**Background**

An operator of robot-loaded lathes needs a small pneumatic three-jaw centric gripper. It picks turned parts by a round journal and sets them in a chuck. The operator runs the cells, stocks the spares and pays for repairs.

**Goals**

- Grip journals of 12 to 15 mm from outside, centred on the gripper's axis.
- Jaw stroke 2 mm each; total gripping force 600 N at 6 bar.
- Carry 2.7 kg by friction on lightly oiled steel, with a factor of two.
- Open or close in 0.05 s at most.
- Signal "open" and "gripped or closed" with the operator's 4 mm inductive switches (range 0.8 mm).
- Fingers and seals must be replaceable with hand tools.

**Constraints**

- Length from adapter to fingertips: 50 mm at most.
- With jaws open, everything but air fittings, switches and cables stays inside an 85 mm circle.
- Mass with fingers: 0.36 kg at most.
- The adapter is fixed: three bolts at 120 degrees on a 45 mm circle, M4 from behind or M3 from the front. Two 3 mm dowels lie on a 47 mm circle, 90 degrees to each side of one bolt. Two air outlets, with O-rings in the adapter, lie on a 42 mm circle, 22 degrees to each side of the same bolt.
- Air must also be connectable at the side, by M5 fittings to ISO 16030. Supply is filtered, 6 bar, at times 8. The cell has a 5/2 valve and can take a pressure-holding valve.
- Indoors, dry, with a film of cutting oil on the parts.
- 1,500 units a year, at a manufacturing cost of about 200 euros.
- The maker has CNC turning, milling and grinding, sheet metal work, welding and assembly. Castings, forgings, mouldings, heat treatment and coatings come from regional suppliers.

## Design

Heights z are counted from the mounting face, angles from jaw 1.

**What the grip must carry**

1. **Force.** 600 N is 200 N a jaw. With friction of 0.1 on oily steel the fingers hold 60 N against 2.7 × 9.81 = 26.5 N, a factor of 2.3. For strength I take 400 N a jaw: 8 bar, freshly greased.

**Centring three jaws from one piston**

2. **One cylinder on the axis.** Three radial cylinders would each need 200 / 0.6 = 333 mm², a 21 mm bore before friction. Nothing makes them move together; a linking ring and more seals would follow. One piston that drives all three jaws centres by itself.

3. **A wedge with hooks.** A plain cone only pushes, so springs would have to return the jaws and would take force from the grip. Three T-shaped hooks in slanted T-slots drive both ways. Air behind the piston opens the jaws; air on the stem side closes them.

4. **Slope 25 degrees.** The force ratio is 1 / tan 25° = 2.14, and 4.5 mm of piston travel gives 2.10 mm at the jaw. At 35 degrees the ratio falls to 1.43, and 600 N would need 81 percent efficiency, too much for sliding faces. At 15 degrees, 2 mm of jaw stroke needs 7.5 mm of piston travel, which lengthens the body for force nobody asked for.

5. **Bore 35 mm, stem 11 mm.** Closing force is 0.6 × π/4 × (35² − 11²) = 520 N, ideally 1,115 N at the jaws. The target needs 54 percent of that; I estimate 55 to 65. A 32 mm bore would need 66 percent. A 40 mm bore would leave 0.5 mm to the M4 threads on the 45 mm circle; 35 mm leaves 3 mm.

**Sliding faces instead of bearings**

6. **Jaws slide directly in the housing.** Ball guides run easier, but three sets cost too much for a 200 euro unit. Jaws and wedge are case-hardened 16MnCr5, ground where they run; the housing is hard-anodised 7075. The jaw has 14 mm wide shoulders and a 6.94 mm neck in a 7 mm slot. The finger load acts 14.5 mm above the guide's middle, so the guide takes 200 × 14.5 = 2.9 N m at rated force.

7. **Hooks.** They are 8 mm wide on a 4 mm web and pull on 1.8 mm of jaw lip each side. On a 15 mm journal about 4.5 mm of their length bears. At 400 N that is 441 / (2 × 1.8 × 4.5) = 27 MPa. Their 0.04 mm play leaves 2.05 mm of driven stroke.

8. **The stem carries the piston.** It runs in the dividing wall, and three flats on the wedge's head run in the pocket ahead of it. The piston's rim stays 0.12 mm clear of the bore, so only its seal touches.

**A body within 50 mm**

9. **Housing from bar.** Aluminium holds it to about 0.1 kg; steel would add nearly 0.2 kg and break the mass limit. A die casting needs a tool that 1,500 a year must pay for, and every fit would still be machined. The body is 52 mm across and 33 mm long with its cover.

10. **Stops without cushions.** The piston stops on the cover at the rear and on the wall's hub in front. At 150 mm/s piston and wedge, roughly 0.04 kg, carry 0.5 mJ; jaws and fingers, about 0.1 kg at 70 mm/s, add 0.2 mJ.

11. **Air.** Side ports A and B are M5. M3 holes in the rear face meet the adapter's outlets and are plugged when the side ports are used. Port B enters the bore through 1.5 mm, in a run-out beyond the seal's travel. At 150 mm/s air passes there at 867 × 0.15 / 1.77 = 73 m/s.

12. **One gasket for bore and drillings.** Only 2 mm lies between the bore's mouth and the air drillings, too little for separate O-rings. A moulded ring with two ears seals all three. At 8 bar the cover sees 0.8 × π/4 × 39.8² = 995 N, or 111 N on each of nine M3 screws.

**Fingers, and knowing where they are**

13. **Fingers.** C45 bars, 8 × 9.3 mm, close to 11.6 mm and open to 15.7 mm. Two M3 screws hold each one and two 5 mm sleeves locate it, so a new finger goes back to the same place.

14. **Switches.** They stand parallel to the axis at 30 mm radius, which keeps them close to the body and sends their cables back through notches in the cover's rim. Jaw 3's own end comes over its switch on opening. A plain end would half cover it 0.9 mm off closed and report "open" with any journal above about 13.4 mm in the grip; a step under the end, 0.95 mm long and 1.2 mm high, puts that off to 1.85 mm. All three jaws have the step, so they stay alike. On jaw 2 a sliding steel cam covers the other on closing and sets its point from 0.5 to 2.1 mm off closed. The gripper itself has no wiring.

**Making 1,500 a year**

- Housing: turned, milled, honed, hard anodised, bore polished. Bore and stem hole come from one chucking, jaw guides and wedge pocket from one milling set-up.
- Cover and piston: turned 7075, anodised.
- Wedge: turned, hooks milled on an inclined indexer, hardened, ground.
- Jaws: milled and tapped soft, hardened, ground, blackened.
- Fingers, switch brackets and cam: milled from bar.
- Front plate: laser-cut 1 mm stainless. Type plate: die-cut foil.
- Gasket: compression-moulded NBR.
- Bought: X-rings, O-ring, sleeves, pin, screws and plugs.

**Closing it up, and opening it again**

1. Press in the cover pin; fit the stem seal.
2. Slide in the jaws to 3.7 mm short of home. Lower the wedge from the front; 7.9 mm above its seat the hooks lie behind the jaws' lips. Pressed home, it draws all three jaws in.
3. From the rear: O-ring, piston with seal, M4 screw with threadlocker.
4. Gasket, cover, nine screws, plugs.
5. Front plate, switch brackets, cam, sleeves, fingers, type plate.
6. Stroke it, test both chambers for leaks, measure the force.

The piston seal is reached by taking off the cover and the piston. The stem seal also needs the wedge out at the front.

**Check against the brief**

- Journals 12 to 15 mm: met, 11.6 to 15.7 mm. Centring isn't shown: the errors of wedge, jaws and fingers must be added up, then measured.
- Stroke 2 mm: 2.05 mm driven at nominal sizes; to be tested, as 0.1 mm less piston travel uses up the margin; the tolerances of cover, piston and housing must be summed first.
- 600 N at 6 bar: to be tested; the margin on efficiency is thin. If it falls short, the slope must be flatter and the piston's travel longer.
- 2.7 kg: factor 2.3 if the force is reached; to be tested.
- 0.05 s: to be tested with the pressure-holding valve in the line; 0.03 s at 150 mm/s.
- Signal "gripped or closed": to be tested; on a 15 mm journal its switching point must fall within the last 0.35 mm of opening. The cam must therefore be set 0.05 to 0.4 mm from the jaw's end; at 0.8 mm, as drawn, it misses that journal.
- Signal "open": to be tested. Jaw 3's switch comes on about 0.9 + 0.95 = 1.85 mm off closed, 0.15 mm beyond a 15 mm journal at 1.7 mm and 0.2 mm before full opening at 2.05 mm; that window is narrow, and if it's missed jaw 3 needs an adjustable target.
- Spares with hand tools: met; screws hold the fingers, cover and piston, given a threadlocker that a hex key can break.
- Length: met, 43.7 of 50 mm.
- Circle: met, 73 of 85 mm with the cam set fully out.
- Mass: to be tested by weighing; estimated at 0.28 kg.
- Adapter and side ports: met; M4 on a 45 mm circle, dowel holes on 47, air holes on 42 at 22 degrees, M5 at the side.
- Cutting oil: NBR resists mineral oil; the operator has yet to name the type.
- 8 bar: to be tested for leaks; each cover screw carries 111 N.
- Cost: not costed; to be worked out before release. Bar stock, direct sliding, one gasket and a flat front plate serve it.

The wedge doesn't lock, so without the pressure-holding valve the grip is lost with the air, and a falling part can hurt someone. The gripper's instructions therefore allow it to run only with that valve in the cell's closing line, close to the gripper, and with a vent that lets the trapped air out before service. Before release the hold must be tested with 2.7 kg and the supply cut off.

Trade-offs I accept:
- The jaw guides are open, and chips can get in. If the operator finds chips there, the guides need covers.
- The "gripped or closed" signal can't tell a part from an empty grip.
- The switch bracket's thin crown reaches an estimated 320 MPa if its slit is closed with no switch in. Its M2 clamp screw is limited to 0.1 N m.

design.py (build123d, millimetres) builds the pieces and their assembly, and ends with product, the parts list, where each made piece names the folder of its shop programs. Its other words: bodies: what moves as one, the first standing still; joins: how the copies of a body hold; joints: a tree, each at 0 in the pose drawn; stops: copies that meet at the end of a range; loops: pins that close a linkage; cables: drawn only; order: each copy with the way it comes from, and how far; show: about six seconds of the product at work; stands: false if it is held, hung or bolted down; mounted: what a wall, door or bench holds; along: threaded on before the wire is fixed; part_of: the larger machine; yearly: how many are made in a year; spec: the ratings, loads, sizes and flows of such a product; aside: pushed off its place meanwhile; drives: what moves each axis; tools: tool points with their payload.

FILE: design.py
"""Pneumatic three-jaw centric gripper, size 50, short stroke: a piston draws a wedge whose three hooks move the jaws.

The pieces are drawn in the gripper's frame: z along its axis from the mounting face, x toward jaw 1, jaws closed.
"""

import math

from build123d import *


# Body
BODY_D = 52
BODY_R = BODY_D / 2
COVER_T = 3
FRONT = 33
EDGE = 0.4                      # chamfer on the rims
SEAM = 0.2                      # chamfer on each side of the cover's joint
LEAD = 0.3                      # lead-in on seats, spigots and holes
JAW_ANGLES = (0, 120, 240)
MOUNT_ANGLES = (60, 180, 300)
BRACKET_ANGLES = (120, 240)
CUTBACK_Z, CUTBACK_ANGLE = 21, 30       # slanted flats between the jaws
CUTBACK_EDGE = BODY_R - (FRONT - EDGE - CUTBACK_Z) * math.tan(math.radians(CUTBACK_ANGLE))    # radius at which their chamfer starts
BOLT_POCKET_W, BOLT_POCKET_Z = 6.5, 19.3  # room for the head of an M3 mounting bolt

# Metric threads, by major diameter; a blind one is drilled 2 pitches deeper than it is tapped
PITCH = {2: 0.4, 2.5: 0.45, 3: 0.5, 4: 0.7, 5: 0.8}
TAP_DRILL = {d: round(d - p, 2) for d, p in PITCH.items()}
CLEAR = {2: 2.2, 2.5: 2.7, 3: 3.4, 4: 4.3}
DRILL_POINT = 140
CSK_HEAD = 2.24                 # head over thread, ISO 10642

# Mounting face: three M4 on PCD 45, which also pass M3 bolts from the front, and two holes for ISO 2338 dowels, 3 H7
MOUNT_R, MOUNT_THREAD, MOUNT_DEPTH = 22.5, 4, 8
DOWEL_R, DOWEL_ANGLES, DOWEL_D, DOWEL_CLEAR = 23.5, (90, 270), 3, 3.2
DOWEL_DEPTH = 5
RECESS_D, RECESS_DEPTH = 31.6, 0.4
CENTRE_MARK_D = 0.8
SCREW_R, SCREW_ANGLES = 22, (0, 40, 76, 104, 136, 224, 256, 284, 320)
SCREW_THREAD, SCREW_DEPTH = 3, 6.2
SCREW_SINK = 0.15               # heads and plugs lie this far under the face
SCREW_CSK_D = CSK_HEAD * SCREW_THREAD + 2 * SCREW_SINK
NOTCH_D, NOTCH_R = 7, 27        # ways for the switch cables
PIN_R, PIN_ANGLE, PIN_D, PIN_L = 22.5, 20, 2, 6         # an ISO 2338 pin, pressed into the housing, clocks the cover
PIN_DEPTH, PIN_CLEAR, PIN_CLEAR_DEPTH = 4.5, 2.1, 1.8

# Cylinder
BORE_D, STEM_D, STROKE = 35, 11, 4.5
PLAY = 0.06                     # comes off the inner piece of a fit; the housing's coat takes 0.03 of it
PISTON_PLAY = 0.25              # the wedge carries the piston, whose rim doesn't touch the bore
SEAL_LEAD, SEAL_LEAD_L = 0.5, 1.4       # 20 degree lead-in for the piston seal
PILOT_D, PILOT_END = BORE_D + 2 * SEAL_LEAD, 5          # the mouth of the bore centres the cover
PILOT_PLAY = 0.1                # the two coats take 0.06 of it
SPIGOT_R, SPIGOT_BORE, SPIGOT_TOP = (PILOT_D - PILOT_PLAY) / 2, 32, PILOT_END + SEAM
BOSS_D, BOSS_H, LAND = 16, 1.4, 1       # the piston stops on its boss and on the wall's hub, so that air gets behind it
HUB_D, DISH_D, DISH = 18, 19, 0.6       # the hub lengthens the stem's bearing, and enters a dish in the piston
SEAL_CORD, GROOVE_W, GROOVE_DEPTH = 1.78, 2.1, 1.5      # glands for X-rings AS568-026 and AS568-013
PISTON_H = BOSS_H + 2 * LAND + GROOVE_W
PISTON_Z = COVER_T + 1
HUB_Z = PISTON_Z + PISTON_H - DISH + STROKE
RUNOUT_W, RUNOUT_DEPTH = 1, 0.3         # for the hone; port B opens into it, beyond the seal's travel
BORE_END = HUB_Z + RUNOUT_W
WALL_T, STEM_LAND = 4.6, 0.8
WALL_END = BORE_END + WALL_T
STEM_SEAL_Z = HUB_Z + STEM_LAND + GROOVE_W / 2
STEM_SEAT, STEM_THREAD, STEM_THREAD_DEPTH = 1.8, 4, 8.2
GLAND_CORD, GLAND_D, GLAND_DEPTH = 1.5, 7.5, 1.2        # an O-ring in the stem's end, squeezed 20 percent, shuts the screw's hole
STEM_LEAD, STEM_LEAD_L = 0.3, 0.8
PISTON_SINK = 0.2
PISTON_CSK_D = CSK_HEAD * STEM_THREAD + 2 * PISTON_SINK
PISTON_R, PISTON_GROOVE_R = (BORE_D - PISTON_PLAY) / 2, BORE_D / 2 - GROOVE_DEPTH
STEM_R = (STEM_D - PLAY) / 2

# Air: port A opens the jaws, port B closes them; each is M5 at the side and M3 at the rear
AIR_R, AIR_A, AIR_B, AIR_THREAD = 21, 158, 202, 3
AIR_D = 2
PORTS = ((AIR_A, 9), (AIR_B, 14.2))     # angle and height of the side ports
PORT_THREAD, PORT_DEPTH = 5, 4.5        # ISO 16030, for M5 fittings with a sealing ring
PORT_DRILLED = PORT_DEPTH + 2 * PITCH[PORT_THREAD]
PORT_SEAT_D, PORT_SEAT_R = 9, 25.5
FEED_D = 1.5                    # from port B into the bore
CHANNEL_FLOOR = PILOT_END - 0.4         # the channel from drilling A ends short of the seal's lead-in
GATE_W, GATE_R, GATE_FLOOR = 3, 15, 3.2         # its way on through the cover's spigot
GASKET_T, GASKET_SEAT = 1.3, 1  # moulded to +-0.08 and squeezed 23 percent, 14 to 31 at the limits
GASKET_SEAT_D, EAR_D, EAR_BLEND, GASKET_ROOM = 39.8, 6.4, 1, 0.3
GASKET_R, GASKET_EAR_R = GASKET_SEAT_D / 2 - GASKET_ROOM, EAR_D / 2 - GASKET_ROOM
GASKET_BORE, GASKET_HOLE, GASKET_EDGE = PILOT_D + 2 * GASKET_ROOM, 3, 0.4       # it fills 80 percent of its seat

# Jaw guides
SLOT_Z, SLOT_H, SLOT_W, NECK_W = 21.5, 6, 14.4, 7
MOUTH, MOUTH_X = 0.5, 25        # lead-in of the slot's neck
JAW_W, JAW_END, JAW_TOP, JAW_CHAMFER = 14, 29.1, 34.4, 0.7
JAW_BOTTOM, SHOULDER_TOP = SLOT_Z + PLAY / 2, SLOT_Z + SLOT_H - PLAY / 2
JAW_START, NECK_START = 5.4, 11         # the neck leaves the hook's slot open from the front
STEP_X, STEP_Z = 13.4, 32.8     # the jaw's inner end runs under the front plate
TARGET_STEP, TARGET_STEP_H = 0.95, 1.2  # under the jaw's outer end: jaw 3 then switches 1.85 off closed, beyond a 15 mm part at 1.7

# Wedge and hooks
HOOK_ANGLE = 25
JAW_STROKE = STROKE * math.tan(math.radians(HOOK_ANGLE))
HEAD_Z, HEAD_H = WALL_END + 0.2, 8
HOOK_R = 15                     # the ramps' radius at the foot of the head
HOOK_W, HOOK_T, WEB_W, LIP_T = 8, 2.6, 4, 2.3    # slots and grooves let a 2.5 mm wheel in
HOOK_PLAY = 0.04                # hooks and slots are ground on both working faces
HOOK_ROOM = 0.2                 # beside each face that carries nothing
CORE_DEPTH = HOOK_T + LIP_T + HOOK_ROOM
HEAD_TIP = HOOK_R - 0.8         # the land at each ramp's foot lets the hook drop straight into its slot
HOOK_ENTRY = 3.7                # the jaws then stand so far out; the lead-ins take up +-0.4
HOOK_LIFT = HOOK_ENTRY / math.tan(math.radians(HOOK_ANGLE))     # and the hooks meet the lips so far short of the wedge's seat
# Three ground flats between the hooks run on the pocket's walls. With the stem they take the side load: 16 MPa with the whole pull on one jaw
GUIDE_R = 10.9
HEAD_GUIDE_R = GUIDE_R - PLAY / 2
POCKET_TIP, POCKET_CORNER = 15.5, 3.5
HOLD_D, HOLD_DEPTH = 4, 4       # a mandrel holds the wedge by this hole while it is put in
SLOT_MOUTH = HOOK_R - (SHOULDER_TOP - HEAD_Z) * math.tan(math.radians(HOOK_ANGLE))      # the slot's floor, at the height of the shoulders
LIP_EDGE, LIP_TIP = (SLOT_MOUTH - depth / math.cos(math.radians(HOOK_ANGLE)) for depth in (HOOK_T, HOOK_T + LIP_T))
LIP_LEAD = 0.5                  # leads the jaw into its guide
VEE_DEPTH = 0.8                 # a vee across the slot's mouth chamfers lips and sides
VEE_X, VEE_Y = LIP_EDGE - LEAD + VEE_DEPTH, HOOK_W / 2 + HOOK_ROOM + LEAD - VEE_DEPTH
STEM_Z = PISTON_Z + PISTON_H - DISH - STEM_SEAT
# On a ramp: x across the hook, y into the wedge, z up the slope
RAMP = Plane(origin=(HOOK_R, 0, HEAD_Z), x_dir=(0, 1, 0),
             z_dir=(-math.sin(math.radians(HOOK_ANGLE)), 0, math.cos(math.radians(HOOK_ANGLE))))

# Fingers
FINGER_W, FINGER_H, FINGER_END = 8, 9.3, 29.7
GRIP_R, FINGER_NOSE = 5.8, 2    # for parts of 12 to 15 mm: they close to 11.6 and open to 15.8
FINGER_LEAD = 0.8               # leads the part in
FINGER_HOLES = (17.4, 25.4)
FINGER_CBORE_D, FINGER_CBORE = 6, 3.3
SLEEVE_D, SLEEVE_BORE, SLEEVE_L, SLEEVE_SEAT = 5, 3.2, 2.4, 1.3         # 5 H7 seats for 5 h7 centring sleeves
JAW_THREAD, JAW_THREAD_DEPTH = 3, 7.2

# Front plate
PLATE_T, PLATE_TIP, PLATE_TIP_W = 1, 18.8, 8.6
PLATE_CORNER, PLATE_SCREW_R, PLATE_THREAD, PLATE_SCREW_DEPTH = 1, 14.5, 2.5, 5

# Switch brackets: a slit eye clamps a 4 mm inductive switch of 0.8 range, 0.4 from its target.
# At jaw 3 the target is the jaw's underside, up to the step at its end, which reports open; at jaw 2 it is the cam, which reports gripped or closed.
SEAT_X, BRACKET_TOP, BRACKET_W = 25, 35, 14
BRACKET_REAR, BRACKET_FRONT = 8.6, 20.2
SADDLE_D, SADDLE_DEPTH = 16, 0.7
SWITCH_D, SWITCH_X = 4, 30
EYE_W, EYE_REAR, CROWN_R = 7.6, 3.1, 2.8
EYE_FOOT = 24.4
SLIT = 0.4
RELIEF, RELIEF_Y = 0.6, 2.4     # parts one leg and the whole crown from the block: with the slit shut, it bends to 320 MPa
CLAMP_X, CLAMP_Z = 26.5, 5.5    # the clamp screw's head lies on the side that no air fitting covers
BRACKET_THREAD, BRACKET_CBORE_D = 2, 4.1        # the clamp screw is M2 too, tightened to 0.1 N m at most
BRACKET_SCREW_Y, BRACKET_SCREW_SEAT, BRACKET_SCREW_DEPTH = 4.3, 31.8, 4
BRACKET_SCREW_Z = (BRACKET_REAR + BRACKET_FRONT) / 2
TRENCH_X, TRENCH_Y, TRENCH_END, TRENCH_CORNER = 24.2, 4.5, 10, 2.5      # room for the eye's legs, the clamp screw and its key

# Switch cam: it forks the end of jaw 2, and its pad comes in over the switch as the jaws close
CAM_ANGLE = JAW_ANGLES[1]
CAM_SET = 0.8                   # from the jaw's end; 0 to 1.6 sets the switching point from 2.1 to 0.5 off closed
CAM_REAR, CAM_FRONT = BRACKET_FRONT + 0.4, 26.6         # the switch is flush with its bracket, and the jaw out of its range
CAM_W, CAM_ROOM, CAM_CORNER = 19, 0.1, 1
CAM_BACK = JAW_END + CAM_SET
CAM_TIP, CAM_EDGE, CAM_END = CAM_BACK - 3.9, CAM_BACK - 1.2, CAM_BACK + 2.4
CAM_WINDOW = 8
CAM_THREAD, CAM_SCREW_L, CAM_SCREW_X, CAM_SCREW_Z = 2, 3, CAM_TIP + 1.8, SLOT_Z + SLOT_H / 2

# Type plate
LABEL_ANGLE, LABEL_Z, LABEL_L, LABEL_W = 325, 14.1, 21.2, 6.2
LABEL_FLOOR, LABEL_T, LABEL_ROOM = 25.1, 0.3, 0.2

POSE = Location(Plane(origin=(0, 0, BODY_R), x_dir=(0, -math.cos(math.radians(30)), -math.sin(math.radians(30))), z_dir=(1, 0, 0)))
ON_FLOOR = (Align.CENTER, Align.CENTER, Align.MIN)


def polar(r, angle):
    return r * math.cos(math.radians(angle)), r * math.sin(math.radians(angle))


def facing_front(r, angles, z):
    """Places on a circle whose z points to the front."""
    return [Pos(*polar(r, a), z) for a in angles]


def facing_rear(r, angles, z):
    """Places on a circle whose z points to the rear."""
    return [place * Rot(180, 0, 0) for place in facing_front(r, angles, z)]


def facing_out(r, angle, z, y=0):
    """A place on the body's side: its z points outward, its x to the rear."""
    return Rot(0, 0, angle) * Pos(r, y, z) * Rot(0, 90, 0)


def trefoil(tip, width, angles):
    """Corners of a triangle whose points are cut off to a width, at the distance tip."""
    return [tuple(Vector(tip, side * width / 2).rotate(Axis.Z, a))[:2] for a in angles for side in (-1, 1)]


def guide_outline(tip, flank):
    """A trefoil with its points toward the jaws and its sides at the distance flank."""
    return trefoil(tip, 2 * (flank - tip / 2) / math.sin(math.radians(60)), JAW_ANGLES)


def point_height(d):
    return d / 2 / math.tan(math.radians(DRILL_POINT / 2))


def drilled(d, depth, mouth=0):
    """The room that a drill leaves under z = 0, with its point and a chamfered mouth."""
    rim = [(d / 2 + mouth, 0), (d / 2, -mouth)] if mouth else [(d / 2, 0)]
    with BuildPart() as hole:
        with BuildSketch(Plane.XZ):
            Polygon((0, 0), *rim, (d / 2, -depth), (0, -depth - point_height(d)), align=None)
        revolve()
    return hole.part


def tapped(d, depth):
    """The room of a blind metric thread under z = 0."""
    with BuildPart() as hole:
        add(drilled(TAP_DRILL[d], depth + 2 * PITCH[d]))
        with Locations((0, 0, -depth)):
            Cylinder(d / 2, depth, align=ON_FLOOR)
    return hole.part


# Half section of the housing's cylinder, from its rear face to the dividing wall, as (radius, z)
CYLINDER = [(GASKET_SEAT_D / 2, COVER_T), (GASKET_SEAT_D / 2, COVER_T + GASKET_SEAT),
            (PILOT_D / 2 + SEAM, COVER_T + GASKET_SEAT), (PILOT_D / 2, COVER_T + GASKET_SEAT + SEAM), (PILOT_D / 2, PILOT_END),
            (BORE_D / 2, PILOT_END + SEAL_LEAD_L), (BORE_D / 2, HUB_Z), (STEM_D / 2, HUB_Z)]


def make_housing():
    seal_rear, seal_front = STEM_SEAL_Z - GROOVE_W / 2, STEM_SEAL_Z + GROOVE_W / 2
    roof = SLOT_Z + SLOT_H
    with BuildPart() as housing:
        # Turned body: gasket seat, pilot, bore, dividing wall with the stem's hole and seal groove
        with BuildSketch(Plane.XZ):
            Polygon(*CYLINDER, (STEM_D / 2, seal_rear), (STEM_D / 2 + GROOVE_DEPTH, seal_rear),
                    (STEM_D / 2 + GROOVE_DEPTH, seal_front), (STEM_D / 2, seal_front),
                    (STEM_D / 2, WALL_END - LEAD), (STEM_D / 2 + LEAD, WALL_END), (STEM_D / 2 + LEAD, FRONT),
                    (BODY_R - EDGE, FRONT), (BODY_R, FRONT - EDGE), (BODY_R, COVER_T + SEAM), (BODY_R - SEAM, COVER_T), align=None)
        revolve()
        # Run-out at the end of the bore, which leaves the hub standing
        with BuildSketch(Plane.XY.offset(HUB_Z)):
            Circle(BORE_D / 2 + RUNOUT_DEPTH)
            Circle(HUB_D / 2, mode=Mode.SUBTRACT)
        extrude(amount=RUNOUT_W, mode=Mode.SUBTRACT)
        # Pocket that guides the wedge
        with BuildSketch(Plane.XY.offset(WALL_END)) as pocket:
            Polygon(*guide_outline(POCKET_TIP, GUIDE_R), align=None)
            fillet(pocket.vertices(), POCKET_CORNER)
        extrude(amount=FRONT, mode=Mode.SUBTRACT)
        chamfer(housing.faces().sort_by(Axis.Z)[-1].inner_wires()[0].edges(), LEAD)
        # T-slots; their lips are chamfered, and their mouths flared to lead the jaws in
        for angle in JAW_ANGLES:
            with BuildSketch(Plane.YZ.rotated((0, 0, angle))):
                Polygon((0, SLOT_Z), (SLOT_W / 2, SLOT_Z), (SLOT_W / 2, roof), (NECK_W / 2 + LEAD, roof), (NECK_W / 2, roof + LEAD),
                        (NECK_W / 2, FRONT - LEAD), (NECK_W / 2 + LEAD, FRONT), (0, FRONT), align=None)
                mirror(about=Plane.YZ)
            extrude(amount=BODY_D, mode=Mode.SUBTRACT)
            with BuildSketch(Plane.XY.offset(roof).rotated((0, 0, angle))):
                Polygon((MOUTH_X, -NECK_W / 2), (BODY_R, -NECK_W / 2 - MOUTH), (BODY_R, NECK_W / 2 + MOUTH), (MOUTH_X, NECK_W / 2), align=None)
            extrude(amount=FRONT, mode=Mode.SUBTRACT)
        # Slanted flats and bolt pockets between the jaws
        for angle in MOUNT_ANGLES:
            with BuildSketch(Plane.XZ.rotated((0, 0, angle))):
                Polygon((BODY_R, CUTBACK_Z), (BODY_R, FRONT), (CUTBACK_EDGE - EDGE, FRONT), (CUTBACK_EDGE, FRONT - EDGE), align=None)
            extrude(amount=BODY_R, both=True, mode=Mode.SUBTRACT)
            with BuildSketch(Plane.XY.offset(BOLT_POCKET_Z).rotated((0, 0, angle))):
                SlotCenterPoint((BODY_R, 0), (MOUNT_R, 0), BOLT_POCKET_W)
            extrude(amount=FRONT, mode=Mode.SUBTRACT)
        # Seats for the switch brackets, with a trench for the eye that is open toward the clamp screw
        for angle in BRACKET_ANGLES:
            with BuildSketch(Plane(facing_out(SEAT_X, angle, BRACKET_REAR))):
                Rectangle(SLOT_Z + SLOT_H / 2 - BRACKET_REAR, BODY_R, align=(Align.MAX, Align.CENTER))
            extrude(amount=BODY_R, mode=Mode.SUBTRACT)
            with BuildSketch(Plane(facing_out(TRENCH_X, angle, 0, TRENCH_Y))):
                RectangleRounded(2 * TRENCH_END, BODY_R, TRENCH_CORNER, align=(Align.CENTER, Align.MAX))
            extrude(amount=BODY_R, mode=Mode.SUBTRACT)
        # Recess for the type plate
        with BuildSketch(Plane(facing_out(LABEL_FLOOR, LABEL_ANGLE, LABEL_Z))):
            SlotOverall(LABEL_L, LABEL_W)
        extrude(amount=BODY_R, mode=Mode.SUBTRACT)
        # Ears of the gasket seat, and the channel from drilling A to the rear of the bore
        with Locations(facing_front(AIR_R, (AIR_A, AIR_B), COVER_T)):
            Cylinder(EAR_D / 2, GASKET_SEAT, align=ON_FLOOR, mode=Mode.SUBTRACT)
        with BuildSketch(Plane.XY.offset(COVER_T).rotated((0, 0, AIR_A))):
            SlotCenterPoint((BORE_D / 2, 0), (AIR_R, 0), AIR_D)
        extrude(amount=CHANNEL_FLOOR - COVER_T, mode=Mode.SUBTRACT)
        # Side ports and their drillings
        for angle, z in PORTS:
            with Locations(facing_out(PORT_SEAT_R, angle, z)):
                Cylinder(PORT_SEAT_D / 2, BODY_R, align=ON_FLOOR, mode=Mode.SUBTRACT)
                Hole(PORT_THREAD / 2, PORT_DEPTH)
                Hole(TAP_DRILL[PORT_THREAD] / 2, PORT_DRILLED)
            with Locations(facing_rear(AIR_R, [angle], COVER_T)):
                Hole(AIR_D / 2, z - COVER_T)
        with Locations(facing_out(PORT_SEAT_R, *PORTS[1])):
            Hole(FEED_D / 2, PORT_SEAT_R - BORE_D / 2 + FEED_D)
        # Mounting, dowel and screw holes
        with Locations(facing_rear(MOUNT_R, MOUNT_ANGLES, COVER_T)):
            Hole(TAP_DRILL[MOUNT_THREAD] / 2, BOLT_POCKET_Z)
            Hole(MOUNT_THREAD / 2, MOUNT_DEPTH)
        with Locations(facing_rear(DOWEL_R, DOWEL_ANGLES, COVER_T)):
            add(drilled(DOWEL_D, DOWEL_DEPTH, LEAD), mode=Mode.SUBTRACT)
        with Locations(facing_rear(PIN_R, [PIN_ANGLE], COVER_T)):
            add(drilled(PIN_D, PIN_DEPTH, SEAM), mode=Mode.SUBTRACT)
        with Locations(facing_rear(SCREW_R, SCREW_ANGLES, COVER_T)):
            add(tapped(SCREW_THREAD, SCREW_DEPTH), mode=Mode.SUBTRACT)
        with Locations(facing_front(PLATE_SCREW_R, MOUNT_ANGLES, FRONT)):
            add(tapped(PLATE_THREAD, PLATE_SCREW_DEPTH), mode=Mode.SUBTRACT)
        with Locations([facing_out(SEAT_X, a, BRACKET_SCREW_Z, side * BRACKET_SCREW_Y) for a in BRACKET_ANGLES for side in (-1, 1)]):
            add(tapped(BRACKET_THREAD, BRACKET_SCREW_DEPTH), mode=Mode.SUBTRACT)
    return housing.part


# Half section of the cover: (radius, z)
COVER_REAR = [(RECESS_D / 2 - RECESS_DEPTH, RECESS_DEPTH), (RECESS_D / 2, 0), (BODY_R - EDGE, 0), (BODY_R, EDGE)]
COVER_FRONT = [(BODY_R, COVER_T - SEAM), (BODY_R - SEAM, COVER_T), (SPIGOT_R, COVER_T), (SPIGOT_R, PILOT_END), (SPIGOT_R - SEAM, SPIGOT_TOP)]
COVER_HOLLOW = [(SPIGOT_BORE / 2, SPIGOT_TOP), (SPIGOT_BORE / 2, PISTON_Z), (0, PISTON_Z)]


def make_rear_cover():
    with BuildPart() as cover:
        with BuildSketch(Plane.XZ):
            Polygon((0, RECESS_DEPTH + CENTRE_MARK_D / 2), (CENTRE_MARK_D / 2, RECESS_DEPTH), *COVER_REAR, *COVER_FRONT, *COVER_HOLLOW, align=None)
        revolve()
        with Locations(facing_rear(SCREW_R, SCREW_ANGLES, 0)):
            CounterSinkHole(CLEAR[SCREW_THREAD] / 2, SCREW_CSK_D / 2, COVER_T, 90)
        with Locations(facing_rear(MOUNT_R, MOUNT_ANGLES, 0)):
            CounterSinkHole(CLEAR[MOUNT_THREAD] / 2, CLEAR[MOUNT_THREAD] / 2 + SEAM, COVER_T, 90)
        with Locations(facing_rear(DOWEL_R, DOWEL_ANGLES, 0)):
            CounterSinkHole(DOWEL_CLEAR / 2, DOWEL_CLEAR / 2 + SEAM, COVER_T, 90)
        with Locations(facing_rear(AIR_R, (AIR_A, AIR_B), 0)):
            CounterSinkHole(AIR_THREAD / 2, AIR_THREAD / 2 + SEAM, COVER_T, 90)
        with Locations(facing_rear(NOTCH_R, BRACKET_ANGLES, 0)):
            Hole(NOTCH_D / 2, COVER_T)
        # Hole for the pin, and the air's gate through the spigot
        with Locations(facing_front(PIN_R, [PIN_ANGLE], COVER_T)):
            add(drilled(PIN_CLEAR, PIN_CLEAR_DEPTH, SEAM), mode=Mode.SUBTRACT)
        with BuildSketch(Plane.XY.offset(GATE_FLOOR).rotated((0, 0, AIR_A))):
            SlotCenterPoint((SPIGOT_R, 0), (GATE_R, 0), GATE_W)
        extrude(amount=SPIGOT_TOP, mode=Mode.SUBTRACT)
    return cover.part


def make_gasket():
    # A moulded ring round the cover's spigot, at its free thickness: it loops out round drilling A, and closes round drilling B
    ears = [polar(AIR_R, a) for a in (AIR_A, AIR_B)]
    with BuildPart() as gasket:
        with BuildSketch() as outline:
            Circle(GASKET_R)
            with Locations(ears):
                Circle(GASKET_EAR_R)
            fillet([v for v in outline.vertices() if v.X < 0 and abs(math.hypot(v.X, v.Y) - GASKET_R) < 0.01], EAR_BLEND)
            Circle(GASKET_BORE / 2, mode=Mode.SUBTRACT)
            with Locations(ears):
                Circle(GASKET_HOLE / 2, mode=Mode.SUBTRACT)
            with Locations(Rot(0, 0, AIR_A)):
                Rectangle(AIR_R, GASKET_HOLE, align=(Align.MIN, Align.CENTER), mode=Mode.SUBTRACT)
            fillet([v for v in outline.vertices() if v.X < 0 and abs(math.hypot(v.X, v.Y) - GASKET_BORE / 2) < 0.01], EAR_BLEND)
        extrude(amount=GASKET_T)
        fillet(gasket.faces().filter_by(Plane.XY).edges(), GASKET_EDGE)
    return gasket.part


def make_piston():
    # Its rear stop is z = 0
    rear, front, dish = BOSS_H, PISTON_H, PISTON_H - DISH
    with BuildPart() as piston:
        with BuildSketch(Plane.XZ):
            Polygon((0, 0), (BOSS_D / 2, 0), (BOSS_D / 2 + BOSS_H, rear), (PISTON_R - LEAD, rear), (PISTON_R, rear + LEAD),
                    (PISTON_R, rear + LAND), (PISTON_GROOVE_R, rear + LAND), (PISTON_GROOVE_R, front - LAND), (PISTON_R, front - LAND),
                    (PISTON_R, front - LEAD), (PISTON_R - LEAD, front), (DISH_D / 2 + DISH, front), (DISH_D / 2, dish),
                    (STEM_D / 2 + LEAD, dish), (STEM_D / 2, dish - LEAD), (STEM_D / 2, dish - STEM_SEAT), (0, dish - STEM_SEAT), align=None)
        revolve()
        with Locations(Rot(180, 0, 0)):
            CounterSinkHole(CLEAR[STEM_THREAD] / 2, PISTON_CSK_D / 2, PISTON_H, 90)
    return piston.part


def make_wedge():
    # A stem, and a head with three slanted T-hooks and three guide flats between them
    with BuildPart() as wedge:
        with BuildSketch(Plane.XY.offset(HEAD_Z)):
            Polygon(*guide_outline(HEAD_TIP, HEAD_GUIDE_R), align=None)
        extrude(amount=HEAD_H)
        chamfer(wedge.edges().group_by(Axis.Z)[0], LEAD)
        with BuildSketch(Plane.XZ):
            Polygon((0, STEM_Z), (STEM_R - STEM_LEAD, STEM_Z), (STEM_R, STEM_Z + STEM_LEAD_L), (STEM_R, HEAD_Z), (0, HEAD_Z), align=None)
        revolve()
        for angle in JAW_ANGLES:
            with BuildSketch(Plane(Rot(0, 0, angle) * RAMP.location)):
                with Locations((0, CORE_DEPTH)):
                    Rectangle(BODY_D, BODY_R, align=(Align.CENTER, Align.MAX))
                with Locations((0, HOOK_T / 2)):
                    Rectangle(HOOK_W, HOOK_T - HOOK_PLAY, mode=Mode.SUBTRACT)
                    Rectangle(WEB_W, CORE_DEPTH, align=(Align.CENTER, Align.MIN), mode=Mode.SUBTRACT)
            extrude(amount=2 * HEAD_H, both=True, mode=Mode.SUBTRACT)
        with Locations(facing_rear(0, [0], STEM_Z)):
            Hole(GLAND_D / 2, GLAND_DEPTH)
            add(tapped(STEM_THREAD, STEM_THREAD_DEPTH), mode=Mode.SUBTRACT)
        with Locations((0, 0, HEAD_Z + HEAD_H)):
            add(drilled(HOLD_D, HOLD_DEPTH, LEAD), mode=Mode.SUBTRACT)
    return wedge.part


def make_base_jaw():
    neck, half = (NECK_W - PLAY) / 2, JAW_W / 2
    with BuildPart() as jaw:
        with BuildSketch(Plane.YZ.offset(JAW_START)):
            Polygon((0, JAW_BOTTOM), (half - JAW_CHAMFER, JAW_BOTTOM), (half, JAW_BOTTOM + JAW_CHAMFER), (half, SHOULDER_TOP - LEAD),
                    (half - LEAD, SHOULDER_TOP), (neck, SHOULDER_TOP), (neck, JAW_TOP), (0, JAW_TOP), align=None)
            mirror(about=Plane.YZ)
        extrude(amount=JAW_END - JAW_START)
        # The neck steps down under the front plate and ends short of the lips
        with BuildSketch(Plane.XZ):
            Polygon((0, SHOULDER_TOP - LIP_TIP - LIP_LEAD), (LIP_TIP + LIP_LEAD, SHOULDER_TOP), (NECK_START, SHOULDER_TOP),
                    (NECK_START, STEP_Z), (STEP_X, STEP_Z), (STEP_X, JAW_TOP), (0, JAW_TOP), align=None)
        extrude(amount=JAW_W, both=True, mode=Mode.SUBTRACT)
        # Slanted inner end with the T-slot for the hook, and its lead-in
        with BuildSketch(Plane.XY.offset(SHOULDER_TOP)):
            SlotCenterPoint((VEE_X, 0), (VEE_X, VEE_Y), 2 * VEE_DEPTH)
        extrude(amount=-0.9 * VEE_DEPTH, taper=45, mode=Mode.SUBTRACT)
        with BuildSketch(RAMP):
            Rectangle(HOOK_W + 2 * HOOK_ROOM, HOOK_T, align=(Align.CENTER, Align.MIN))
            Rectangle(WEB_W + 2 * HOOK_ROOM, HOOK_T + LIP_T, align=(Align.CENTER, Align.MIN))
            with Locations((0, HOOK_T + LIP_T)):
                Rectangle(2 * JAW_W, JAW_W, align=(Align.CENTER, Align.MIN))
        extrude(amount=JAW_END, both=True, mode=Mode.SUBTRACT)
        # Step under the outer end, whose edge sets the switching point at jaw 3
        with Locations((JAW_END, 0, JAW_BOTTOM)):
            Box(2 * TARGET_STEP, 2 * JAW_W, 2 * TARGET_STEP_H, mode=Mode.SUBTRACT)
        with Locations([(x, 0, JAW_TOP) for x in FINGER_HOLES]):
            CounterSinkHole(SLEEVE_D / 2, SLEEVE_D / 2 + LEAD, SLEEVE_SEAT, 90)
            add(tapped(JAW_THREAD, JAW_THREAD_DEPTH), mode=Mode.SUBTRACT)
    return jaw.part


FINGER_OUTLINE = [(GRIP_R, FINGER_NOSE - FINGER_W / 2), (GRIP_R + FINGER_NOSE, -FINGER_W / 2), (FINGER_END, -FINGER_W / 2),
                  (FINGER_END, FINGER_W / 2), (GRIP_R + FINGER_NOSE, FINGER_W / 2), (GRIP_R, FINGER_W / 2 - FINGER_NOSE)]


def make_finger():
    # Its seat on the jaw is z = 0
    with BuildPart() as finger:
        with BuildSketch():
            Polygon(*FINGER_OUTLINE, align=None)
        extrude(amount=FINGER_H)
        with BuildSketch(Plane.XZ):
            Polygon((GRIP_R, FINGER_H - FINGER_LEAD), (GRIP_R + FINGER_LEAD, FINGER_H), (GRIP_R, FINGER_H), align=None)
        extrude(amount=FINGER_W, both=True, mode=Mode.SUBTRACT)
        with Locations([(x, 0, FINGER_H) for x in FINGER_HOLES]):
            CounterBoreHole(CLEAR[JAW_THREAD] / 2, FINGER_CBORE_D / 2, FINGER_CBORE, FINGER_H)
        with Locations([Pos(x, 0, 0) * Rot(180, 0, 0) for x in FINGER_HOLES]):
            CounterSinkHole(SLEEVE_D / 2, SLEEVE_D / 2 + LEAD, SLEEVE_SEAT, 90)
    return finger.part


def make_front_plate():
    with BuildPart() as plate:
        with BuildSketch() as outline:
            Polygon(*trefoil(PLATE_TIP, PLATE_TIP_W, MOUNT_ANGLES), align=None)
            fillet(outline.vertices(), PLATE_CORNER)
            with Locations([polar(PLATE_SCREW_R, a) for a in MOUNT_ANGLES]):
                Circle(CLEAR[PLATE_THREAD] / 2, mode=Mode.SUBTRACT)
        extrude(amount=PLATE_T)
    return plate.part


# The eye's roof slopes at 45 degrees to a round crown
EYE_EAVES, EYE_RIDGE = (SWITCH_X + CROWN_R * math.sqrt(2) - y for y in (EYE_W / 2, 0))
EYE_OUTLINE = [(EYE_FOOT, -EYE_W / 2), (EYE_EAVES, -EYE_W / 2), (EYE_RIDGE, 0), (EYE_EAVES, EYE_W / 2), (EYE_FOOT, EYE_W / 2)]
CLAMP_SCREW = Pos(CLAMP_X, -EYE_W / 2, CLAMP_Z) * Rot(90, 0, 0)


def make_switch_bracket():
    with BuildPart() as bracket:
        with Locations((SEAT_X, 0, BRACKET_REAR)):
            Box(BRACKET_TOP - SEAT_X, BRACKET_W, BRACKET_FRONT - BRACKET_REAR, align=(Align.MIN, Align.CENTER, Align.MIN))
        with BuildSketch(Plane.XY.offset(EYE_REAR)) as eye:
            Polygon(*EYE_OUTLINE, align=None)
            fillet(eye.vertices().sort_by(Axis.X)[-1], CROWN_R)
        extrude(amount=BRACKET_REAR - EYE_REAR)
        with Locations((BRACKET_TOP - SADDLE_DEPTH + SADDLE_D / 2, 0, BRACKET_SCREW_Z)):
            Cylinder(SADDLE_D / 2, BRACKET_W, rotation=(90, 0, 0), mode=Mode.SUBTRACT)
        # Bore for the switch, slit along it, and the relief that frees one leg
        with Locations(facing_rear(SWITCH_X, [0], EYE_REAR)):
            CounterSinkHole(SWITCH_D / 2, SWITCH_D / 2 + LEAD, BRACKET_FRONT, 90)
        with Locations((SWITCH_X, 0, 0)):
            Box(SWITCH_X, SLIT, BRACKET_FRONT, align=(Align.MAX, Align.CENTER, Align.MIN), mode=Mode.SUBTRACT)
        with Locations((SWITCH_X, RELIEF_Y, BRACKET_REAR)):
            Box(SWITCH_X, BRACKET_W, RELIEF, align=(Align.CENTER, Align.MAX, Align.MAX), mode=Mode.SUBTRACT)
        # Clamp screw: clearance in the free leg, M2 in the other
        with Locations(CLAMP_SCREW):
            Hole(CLEAR[BRACKET_THREAD] / 2, EYE_W / 2)
            Hole(BRACKET_THREAD / 2, EYE_W)
        with Locations([facing_out(BRACKET_TOP, 0, BRACKET_SCREW_Z, side * BRACKET_SCREW_Y) for side in (-1, 1)]):
            CounterBoreHole(CLEAR[BRACKET_THREAD] / 2, BRACKET_CBORE_D / 2, BRACKET_TOP - BRACKET_SCREW_SEAT, BRACKET_TOP - SEAT_X)
    return bracket.part


def make_switch_cam():
    # Its ledges lie on the jaw's underside, and a set screw draws one cheek against the jaw's side
    with BuildPart() as cam:
        with Locations((CAM_TIP, 0, CAM_REAR)):
            Box(CAM_END - CAM_TIP, CAM_W, CAM_FRONT - CAM_REAR, align=(Align.MIN, Align.CENTER, Align.MIN))
        with BuildSketch(Plane.YZ.offset(CAM_TIP)):
            with Locations((0, JAW_BOTTOM)):
                RectangleRounded(JAW_W + 2 * CAM_ROOM, JAW_W, CAM_CORNER, align=(Align.CENTER, Align.MIN))
        extrude(amount=CAM_BACK - CAM_TIP, mode=Mode.SUBTRACT)
        with Locations((CAM_TIP, 0, CAM_REAR)):
            Box(CAM_EDGE - CAM_TIP, CAM_WINDOW, CAM_FRONT - CAM_REAR, align=(Align.MIN, Align.CENTER, Align.MIN), mode=Mode.SUBTRACT)
        with Locations(Pos(CAM_SCREW_X, -CAM_W / 2, CAM_SCREW_Z) * Rot(90, 0, 0)):
            Hole(CAM_THREAD / 2, CAM_W / 2)
    return cam.part


def make_type_plate():
    with BuildPart() as label:
        with BuildSketch():
            SlotOverall(LABEL_L - 2 * LABEL_ROOM, LABEL_W - 2 * LABEL_ROOM)
        extrude(amount=LABEL_T)
    return label.part


# Bought parts

def make_x_ring(gland_r):
    """A four-lipped ring with its free section, centred in a gland whose inner radius is gland_r."""
    lip = SEAL_CORD / 5
    with BuildPart() as ring:
        with BuildSketch(Plane.XZ):
            with Locations((gland_r + GROOVE_DEPTH / 2, 0)):
                Rectangle(SEAL_CORD - 2 * lip, SEAL_CORD - 2 * lip)
                with GridLocations(SEAL_CORD - 2 * lip, SEAL_CORD - 2 * lip, 2, 2):
                    Circle(lip)
        revolve()
    return ring.part


def make_o_ring():
    with BuildPart() as ring:
        Torus((STEM_THREAD + GLAND_CORD) / 2, GLAND_CORD / 2)
    return ring.part


def make_sleeve():
    with BuildPart() as sleeve:
        Cylinder(SLEEVE_D / 2 - 0.005, SLEEVE_L)    # within h7
        chamfer(sleeve.edges().filter_by(GeomType.CIRCLE), SEAM)
        Hole(SLEEVE_BORE / 2)
    return sleeve.part


def make_screw(d, length, head, key, socket):
    """A socket screw; head is the half section of its head from the shank to the top: (radius, z)."""
    top, tip = head[-1][1], 0.12 * d
    with BuildPart() as screw:
        with BuildSketch(Plane.XZ):
            Polygon((0, -length), (d / 2 - tip, -length), (d / 2, tip - length), *head, (0, top), align=None)
        revolve()
        with BuildSketch(Plane.XY.offset(top)):
            RegularPolygon(key / 2, 6, major_radius=False)
        extrude(amount=-socket, mode=Mode.SUBTRACT)
    return screw.part


def make_countersunk_screw(d, length, key):
    """ISO 10642"""
    return make_screw(d, length, [(d / 2, (1 - CSK_HEAD) * d / 2), (CSK_HEAD * d / 2, 0)], key, 0.44 * d)


def make_cap_screw(d, length, head_d, key):
    """ISO 4762"""
    return make_screw(d, length, [(d / 2, 0), (head_d / 2, 0), (head_d / 2, 0.9 * d), (head_d / 2 - 0.1 * d, d)], key, 0.55 * d)


def make_button_screw():
    """ISO 7380 M2.5 x 5"""
    screw = make_screw(2.5, 5, [(1.25, 0), (2.35, 0), (2.35, 1.4)], 1.5, 0.9)
    return fillet(screw.edges().filter_by(GeomType.CIRCLE).group_by(Axis.Z)[-1], 1.15)


def make_set_screw(d, length, key):
    """ISO 4026"""
    return make_screw(d, length, [(d / 2, 0)], key, 1.2)


def make_pin():
    """ISO 2338"""
    with BuildPart() as pin:
        Cylinder(PIN_D / 2, PIN_L, align=ON_FLOOR)
        chamfer(pin.edges().filter_by(GeomType.CIRCLE), SEAM)
    return pin.part


if __name__ == "__main__":
    jaws = [POSE * Rot(0, 0, a) for a in JAW_ANGLES]
    brackets = [POSE * Rot(0, 0, a) for a in BRACKET_ANGLES]
    cam_jaw = POSE * Rot(0, 0, CAM_ANGLE)
    base_jaw, finger, bracket, sleeve = make_base_jaw(), make_finger(), make_switch_bracket(), make_sleeve()
    cover_screw, plug, plate_screw = make_countersunk_screw(SCREW_THREAD, 8, 2), make_set_screw(AIR_THREAD, 3, 1.5), make_button_screw()
    finger_screw = make_cap_screw(JAW_THREAD, 12, 5.5, 2.5)
    bracket_screw, clamp_screw = (make_cap_screw(BRACKET_THREAD, length, 3.8, 1.5) for length in (10, 6))
    assembly = Compound(children=[
        POSE * make_housing(),  # Housing-1
        POSE * make_rear_cover(),  # Rear cover-1
        POSE * facing_rear(PIN_R, [PIN_ANGLE], COVER_T + PIN_DEPTH)[0] * make_pin(),  # Cover pin-1
        POSE * Pos(0, 0, COVER_T - (GASKET_T - GASKET_SEAT) / 2) * make_gasket(),  # Gasket-1
        *[POSE * place * cover_screw for place in facing_rear(SCREW_R, SCREW_ANGLES, SCREW_SINK)],  # Cover screw
        *[POSE * place * plug for place in facing_rear(AIR_R, (AIR_A, AIR_B), SCREW_SINK)],  # Port plug
        POSE * Pos(0, 0, STEM_SEAL_Z) * make_x_ring(STEM_D / 2),  # Stem seal-1
        POSE * Pos(0, 0, PISTON_Z) * make_piston(),  # Piston-1
        POSE * Pos(0, 0, PISTON_Z + (BOSS_H + PISTON_H) / 2) * make_x_ring(PISTON_GROOVE_R),  # Piston seal-1
        POSE * Pos(0, 0, PISTON_Z + PISTON_SINK) * Rot(180, 0, 0) * make_countersunk_screw(STEM_THREAD, 10, 2.5),  # Piston screw-1
        POSE * Pos(0, 0, STEM_Z + GLAND_DEPTH / 2) * make_o_ring(),  # Screw seal-1
        POSE * make_wedge(),  # Wedge-1
        *[place * base_jaw for place in jaws],  # Base jaw
        *[place * Pos(x, 0, JAW_TOP) * sleeve for place in jaws for x in FINGER_HOLES],  # Centring sleeve
        *[place * Pos(0, 0, JAW_TOP) * finger for place in jaws],  # Finger
        *[place * Pos(x, 0, JAW_TOP + FINGER_H - FINGER_CBORE) * finger_screw for place in jaws for x in FINGER_HOLES],  # Finger screw
        POSE * Pos(0, 0, FRONT) * make_front_plate(),  # Front plate-1
        *[POSE * place * plate_screw for place in facing_front(PLATE_SCREW_R, MOUNT_ANGLES, FRONT + PLATE_T)],  # Plate screw
        *[place * bracket for place in brackets],  # Switch bracket
        *[place * CLAMP_SCREW * clamp_screw for place in brackets],  # Clamp screw
        *[place * facing_out(BRACKET_SCREW_SEAT, 0, BRACKET_SCREW_Z, side * BRACKET_SCREW_Y) * bracket_screw for place in brackets for side in (-1, 1)],  # Bracket screw
        cam_jaw * Pos(0, -CAM_ROOM, 0) * make_switch_cam(),  # Switch cam-1
        cam_jaw * Pos(CAM_SCREW_X, -JAW_W / 2 - CAM_SCREW_L, CAM_SCREW_Z) * Rot(90, 0, 0) * make_set_screw(CAM_THREAD, CAM_SCREW_L, 0.9),  # Cam screw-1
        POSE * facing_out(LABEL_FLOOR, LABEL_ANGLE, LABEL_Z) * make_type_plate(),  # Type plate-1
    ])


def at(x, y, z, angle=0):
    """A point of the gripper's frame, turned about its axis, in the product's frame."""
    return [round(v, 4) for v in (POSE * Rot(0, 0, angle) * Pos(x, y, z)).position]


def way(x, y, z, angle=0):
    return [round(a - b, 4) for a, b in zip(at(x, y, z, angle), at(0, 0, 0))]


def copies(name, count, first=1):
    return [f"{name}-{first + i}" for i in range(count)]


FORWARD, REARWARD = way(0, 0, 1), way(0, 0, -1)
PRESSURE, MOST_PRESSURE = 0.6, 0.8      # N/mm2
PUSH_AREA = math.pi / 4 * BORE_D ** 2
PULL_AREA = math.pi / 4 * (BORE_D ** 2 - STEM_D ** 2)
JAW_FORCE, MOST_JAW_FORCE = 200, 400    # N on each jaw: rated at 6 bar, after friction; and freshly greased at 8 bar
HOOK_POINT = (RAMP.location * Pos(0, HOOK_T / 2, HEAD_H * 0.7)).position
ANODISED = "#8b7f58 anodised aluminium"

product = {
    "name": "Pneumatic three-jaw centric gripper, size 50, short stroke",
    "yearly": 1500,
    "pieces": {
        "Housing": {"folder": "housing", "material": "aluminium 7075-T6", "finish": ANODISED},
        "Rear cover": {"folder": "rear_cover", "material": "aluminium 7075-T6", "finish": ANODISED},
        "Gasket": {"folder": "gasket", "material": "rubber NBR", "finish": "black rubber"},
        "Piston": {"folder": "piston", "material": "aluminium 7075-T6", "finish": "anodised aluminium"},
        "Wedge": {"folder": "wedge", "material": "case-hardening steel 16MnCr5", "finish": "steel"},
        "Base jaw": {"folder": "base_jaw", "material": "case-hardening steel 16MnCr5", "finish": "blackened steel"},
        "Finger": {"folder": "finger", "material": "steel C45", "finish": "nickel steel"},
        "Front plate": {"folder": "front_plate", "material": "stainless steel 304", "finish": "stainless steel"},
        "Switch bracket": {"folder": "switch_bracket", "material": "aluminium 7075-T6", "finish": "#2e2d2b anodised aluminium"},
        "Switch cam": {"folder": "switch_cam", "material": "free-cutting steel 11SMnPb30", "finish": "blackened steel"},
        "Type plate": {"folder": "type_plate", "material": "PET", "finish": "#23397f plastic"},
        "Piston seal": {"bought": "X-ring seal 31.47x1.78 NBR 70", "material": "rubber NBR", "finish": "black rubber"},
        "Stem seal": {"bought": "X-ring seal 10.82x1.78 NBR 70", "material": "rubber NBR", "finish": "black rubber"},
        "Screw seal": {"bought": "ORING 4x1.5", "material": "rubber NBR", "finish": "black rubber"},
        "Centring sleeve": {"bought": "centring sleeve 5 h7 x 2.4", "material": "stainless steel 303", "finish": "steel"},
        "Cover screw": {"bought": "ISO10642 M3x8", "finish": "stainless steel"},
        "Cover pin": {"bought": "ISO2338 2x6", "finish": "steel"},
        "Piston screw": {"bought": "ISO10642 M4x10", "finish": "blackened steel"},
        "Port plug": {"bought": "ISO4026 M3x3", "finish": "blackened steel"},
        "Finger screw": {"bought": "ISO4762 M3x12", "finish": "stainless steel"},
        "Plate screw": {"bought": "ISO7380 M2.5x5", "finish": "stainless steel"},
        "Bracket screw": {"bought": "ISO4762 M2x10", "finish": "blackened steel"},
        "Clamp screw": {"bought": "ISO4762 M2x6", "finish": "blackened steel"},
        "Cam screw": {"bought": "ISO4026 M2x3", "finish": "blackened steel"},
    },
    "bodies": {
        "housing": ["Housing-1"],
        "piston": ["Piston-1", "Piston seal-1", "Piston screw-1", "Screw seal-1", "Wedge-1"],
        **{f"jaw {n}": [f"Base jaw-{n}", f"Finger-{n}", *copies("Centring sleeve", 2, 2 * n - 1), *copies("Finger screw", 2, 2 * n - 1),
                        *["Switch cam-1", "Cam screw-1"] * (a == CAM_ANGLE)] for n, a in enumerate(JAW_ANGLES, 1)},
    },
    "joins": [["Type plate-1", "Housing-1", "glue"], ["Piston screw-1", "Wedge-1", "glue"], ["Port plug-1", "Rear cover-1", "glue"], ["Port plug-2", "Rear cover-1", "glue"],
              ["Cover pin-1", "Housing-1", "press"], *[[screw, "Housing-1", "glue"] for screw in copies("Cover screw", len(SCREW_ANGLES))]],
    "joints": [
        {"name": "piston", "type": "slide", "on": "housing", "moves": "piston", "at": at(0, 0, STEM_SEAL_Z), "axis": FORWARD, "range": [0, STROKE]},
        *[{"name": f"jaw {n}", "type": "slide", "on": "housing", "moves": f"jaw {n}", "at": at(FINGER_HOLES[0], 0, SLOT_Z + SLOT_H / 2, a),
           "axis": way(1, 0, 0, a), "range": [0, JAW_STROKE]} for n, a in enumerate(JAW_ANGLES, 1)],
    ],
    "stops": [{"joint": "piston", "at": 0, "between": ["Piston-1", "Rear cover-1"]},
              {"joint": "piston", "at": STROKE, "between": ["Piston-1", "Housing-1"]}],
    "loops": [{"between": [f"jaw {n}", "piston"], "type": "slot", "at": at(*HOOK_POINT, a), "axis": way(0, 1, 0, a), "along": way(*RAMP.z_dir, a)}
              for n, a in enumerate(JAW_ANGLES, 1)],
    "drives": [{"joint": "piston", "by": ["Housing-1", "Piston-1"], "rated": round(PRESSURE * PULL_AREA), "peak": round(MOST_PRESSURE * PULL_AREA), "speed": 150}],
    # The three fingers share the payload, which hangs on the gripper's axis
    "tools": [{"on": "Finger-1", "at": at(GRIP_R, 0, JAW_TOP + FINGER_H / 2), "payload_kg": 2.7}],
    # Supply: air at 6 bar (2 to 8), 8 cm3 swept a cycle, from the robot's 5/2 valve to the M5 ports; its stop circuit acts on that valve.
    # The cell's line to port B has a pressure-holding valve with a vent for service.
    # The unit has no electrics: two 4 mm switches (10 to 30 V, 200 mA) are accessories for the brackets, with cables through the rim notches.
    "cables": [],
    "order": [
        {"put": ["Housing-1"]},
        {"put": ["Cover pin-1"], "from": REARWARD, "travel": 10},
        {"put": ["Stem seal-1"], "from": FORWARD, "travel": 25},        # folded to pass the stem hole, and let spring into its groove
        *[{"put": [f"Base jaw-{n}"], "from": way(1, 0, 0, a), "travel": 30} for n, a in enumerate(JAW_ANGLES, 1)],
        # The jaws lie loose in their guides, HOOK_ENTRY short of home. The wedge goes straight down its pocket until its hooks lie behind the lips,
        # HOOK_LIFT short of its seat (aside: all else as it then stands to the wedge). Pressed on home, it draws the three jaws in by itself.
        {"put": ["Wedge-1"], "from": FORWARD, "travel": 30,
         "aside": {**{copy: way(0, 0, -HOOK_LIFT) for copy in ("Housing-1", "Cover pin-1", "Stem seal-1")},
                   **{f"Base jaw-{n}": way(HOOK_ENTRY, 0, -HOOK_LIFT, a) for n, a in enumerate(JAW_ANGLES, 1)}}},
        {"put": ["Screw seal-1"], "from": REARWARD, "travel": 15},
        {"group": "piston", "steps": [{"put": ["Piston-1"]}, {"put": ["Piston seal-1"], "from": REARWARD, "travel": 10}]},      # stretched over the rim
        {"put": ["@piston"], "from": REARWARD, "travel": 20},
        {"put": ["Piston screw-1"], "from": REARWARD, "travel": 25},
        {"put": ["Gasket-1"], "from": REARWARD, "travel": 10},
        {"put": ["Rear cover-1"], "from": REARWARD, "travel": 15},
        {"put": copies("Cover screw", len(SCREW_ANGLES)), "from": REARWARD, "travel": 15},
        {"put": copies("Port plug", 2), "from": REARWARD, "travel": 10},
        {"put": ["Front plate-1"], "from": FORWARD, "travel": 10},
        {"put": copies("Plate screw", 3), "from": FORWARD, "travel": 12},
        *[step for n, a in enumerate(BRACKET_ANGLES, 1) for step in (
            {"group": f"bracket {n}", "steps": [{"put": [f"Switch bracket-{n}"]}, {"put": [f"Clamp screw-{n}"], "from": way(0, -1, 0, a), "travel": 12}]},
            {"put": [f"@bracket {n}"], "from": way(1, 0, 0, a), "travel": 15},
            {"put": copies("Bracket screw", 2, 2 * n - 1), "from": way(1, 0, 0, a), "travel": 18})],
        {"put": ["Switch cam-1"], "from": way(1, 0, 0, CAM_ANGLE), "travel": 15},
        {"put": ["Cam screw-1"], "from": way(0, -1, 0, CAM_ANGLE), "travel": 10},
        {"put": copies("Centring sleeve", 6), "from": FORWARD, "travel": 10},
        {"put": copies("Finger", 3), "from": FORWARD, "travel": 15},
        {"put": copies("Finger screw", 6), "from": FORWARD, "travel": 20},
        {"put": ["Type plate-1"], "from": way(1, 0, 0, LABEL_ANGLE), "travel": 10},
    ],
    "show": [{"move": {"piston": STROKE}, "seconds": 1}, {"move": {"piston": 0}, "seconds": 1},
             {"move": {"piston": STROKE}, "seconds": 1}, {"move": {"piston": STROKE / 2}, "seconds": 1},
             {"move": {"piston": STROKE}, "seconds": 1}, {"move": {"piston": 0}, "seconds": 1}],
    "stands": False,
    "mounted": ["Housing-1"],       # the adapter's bolts and dowels pass through the cover into it
    "part_of": "robot arm",
    "spec": {
        "grams": 320,
        "mates": [["Housing-1", "PCD 45"], ["Housing-1", "M5"], ["Housing-1", "M4"]],
        "work": [{"drive": "piston", "by": "fluid", "out": "jaw 1", "travel": 2, "newtons": 3 * JAW_FORCE, "rated": round(PRESSURE * PULL_AREA)}],
        "loads": [{"in": "Housing-1", "bar": 10 * MOST_PRESSURE}, {"joint": "piston", "newtons": round(MOST_PRESSURE * PUSH_AREA)},
                  *[{"on": f"Finger-{n}", "newtons": MOST_JAW_FORCE, "way": way(1, 0, 0, a), "at": at(GRIP_R, 0, JAW_TOP + FINGER_H / 2, a)} for n, a in enumerate(JAW_ANGLES, 1)]],
        # Both passages are open over the whole stroke; the valve is the robot's
        "flows": [{"of": "air", "bar": 10 * PRESSURE, "in": at(PORT_SEAT_R - 1, 0, PORTS[0][1], AIR_A), "out": at(BORE_D / 4 + 3, 0, PISTON_Z + 1, AIR_A), "open": {"piston": STROKE}, "bore": 1.2},
                  {"of": "air", "bar": 10 * PRESSURE, "in": at(PORT_SEAT_R - 1, 0, PORTS[1][1], AIR_B), "out": at(BORE_D / 4 + 3, 0, BORE_END - 1, AIR_B), "open": {"piston": 0}, "bore": 1.2}],
    },
}
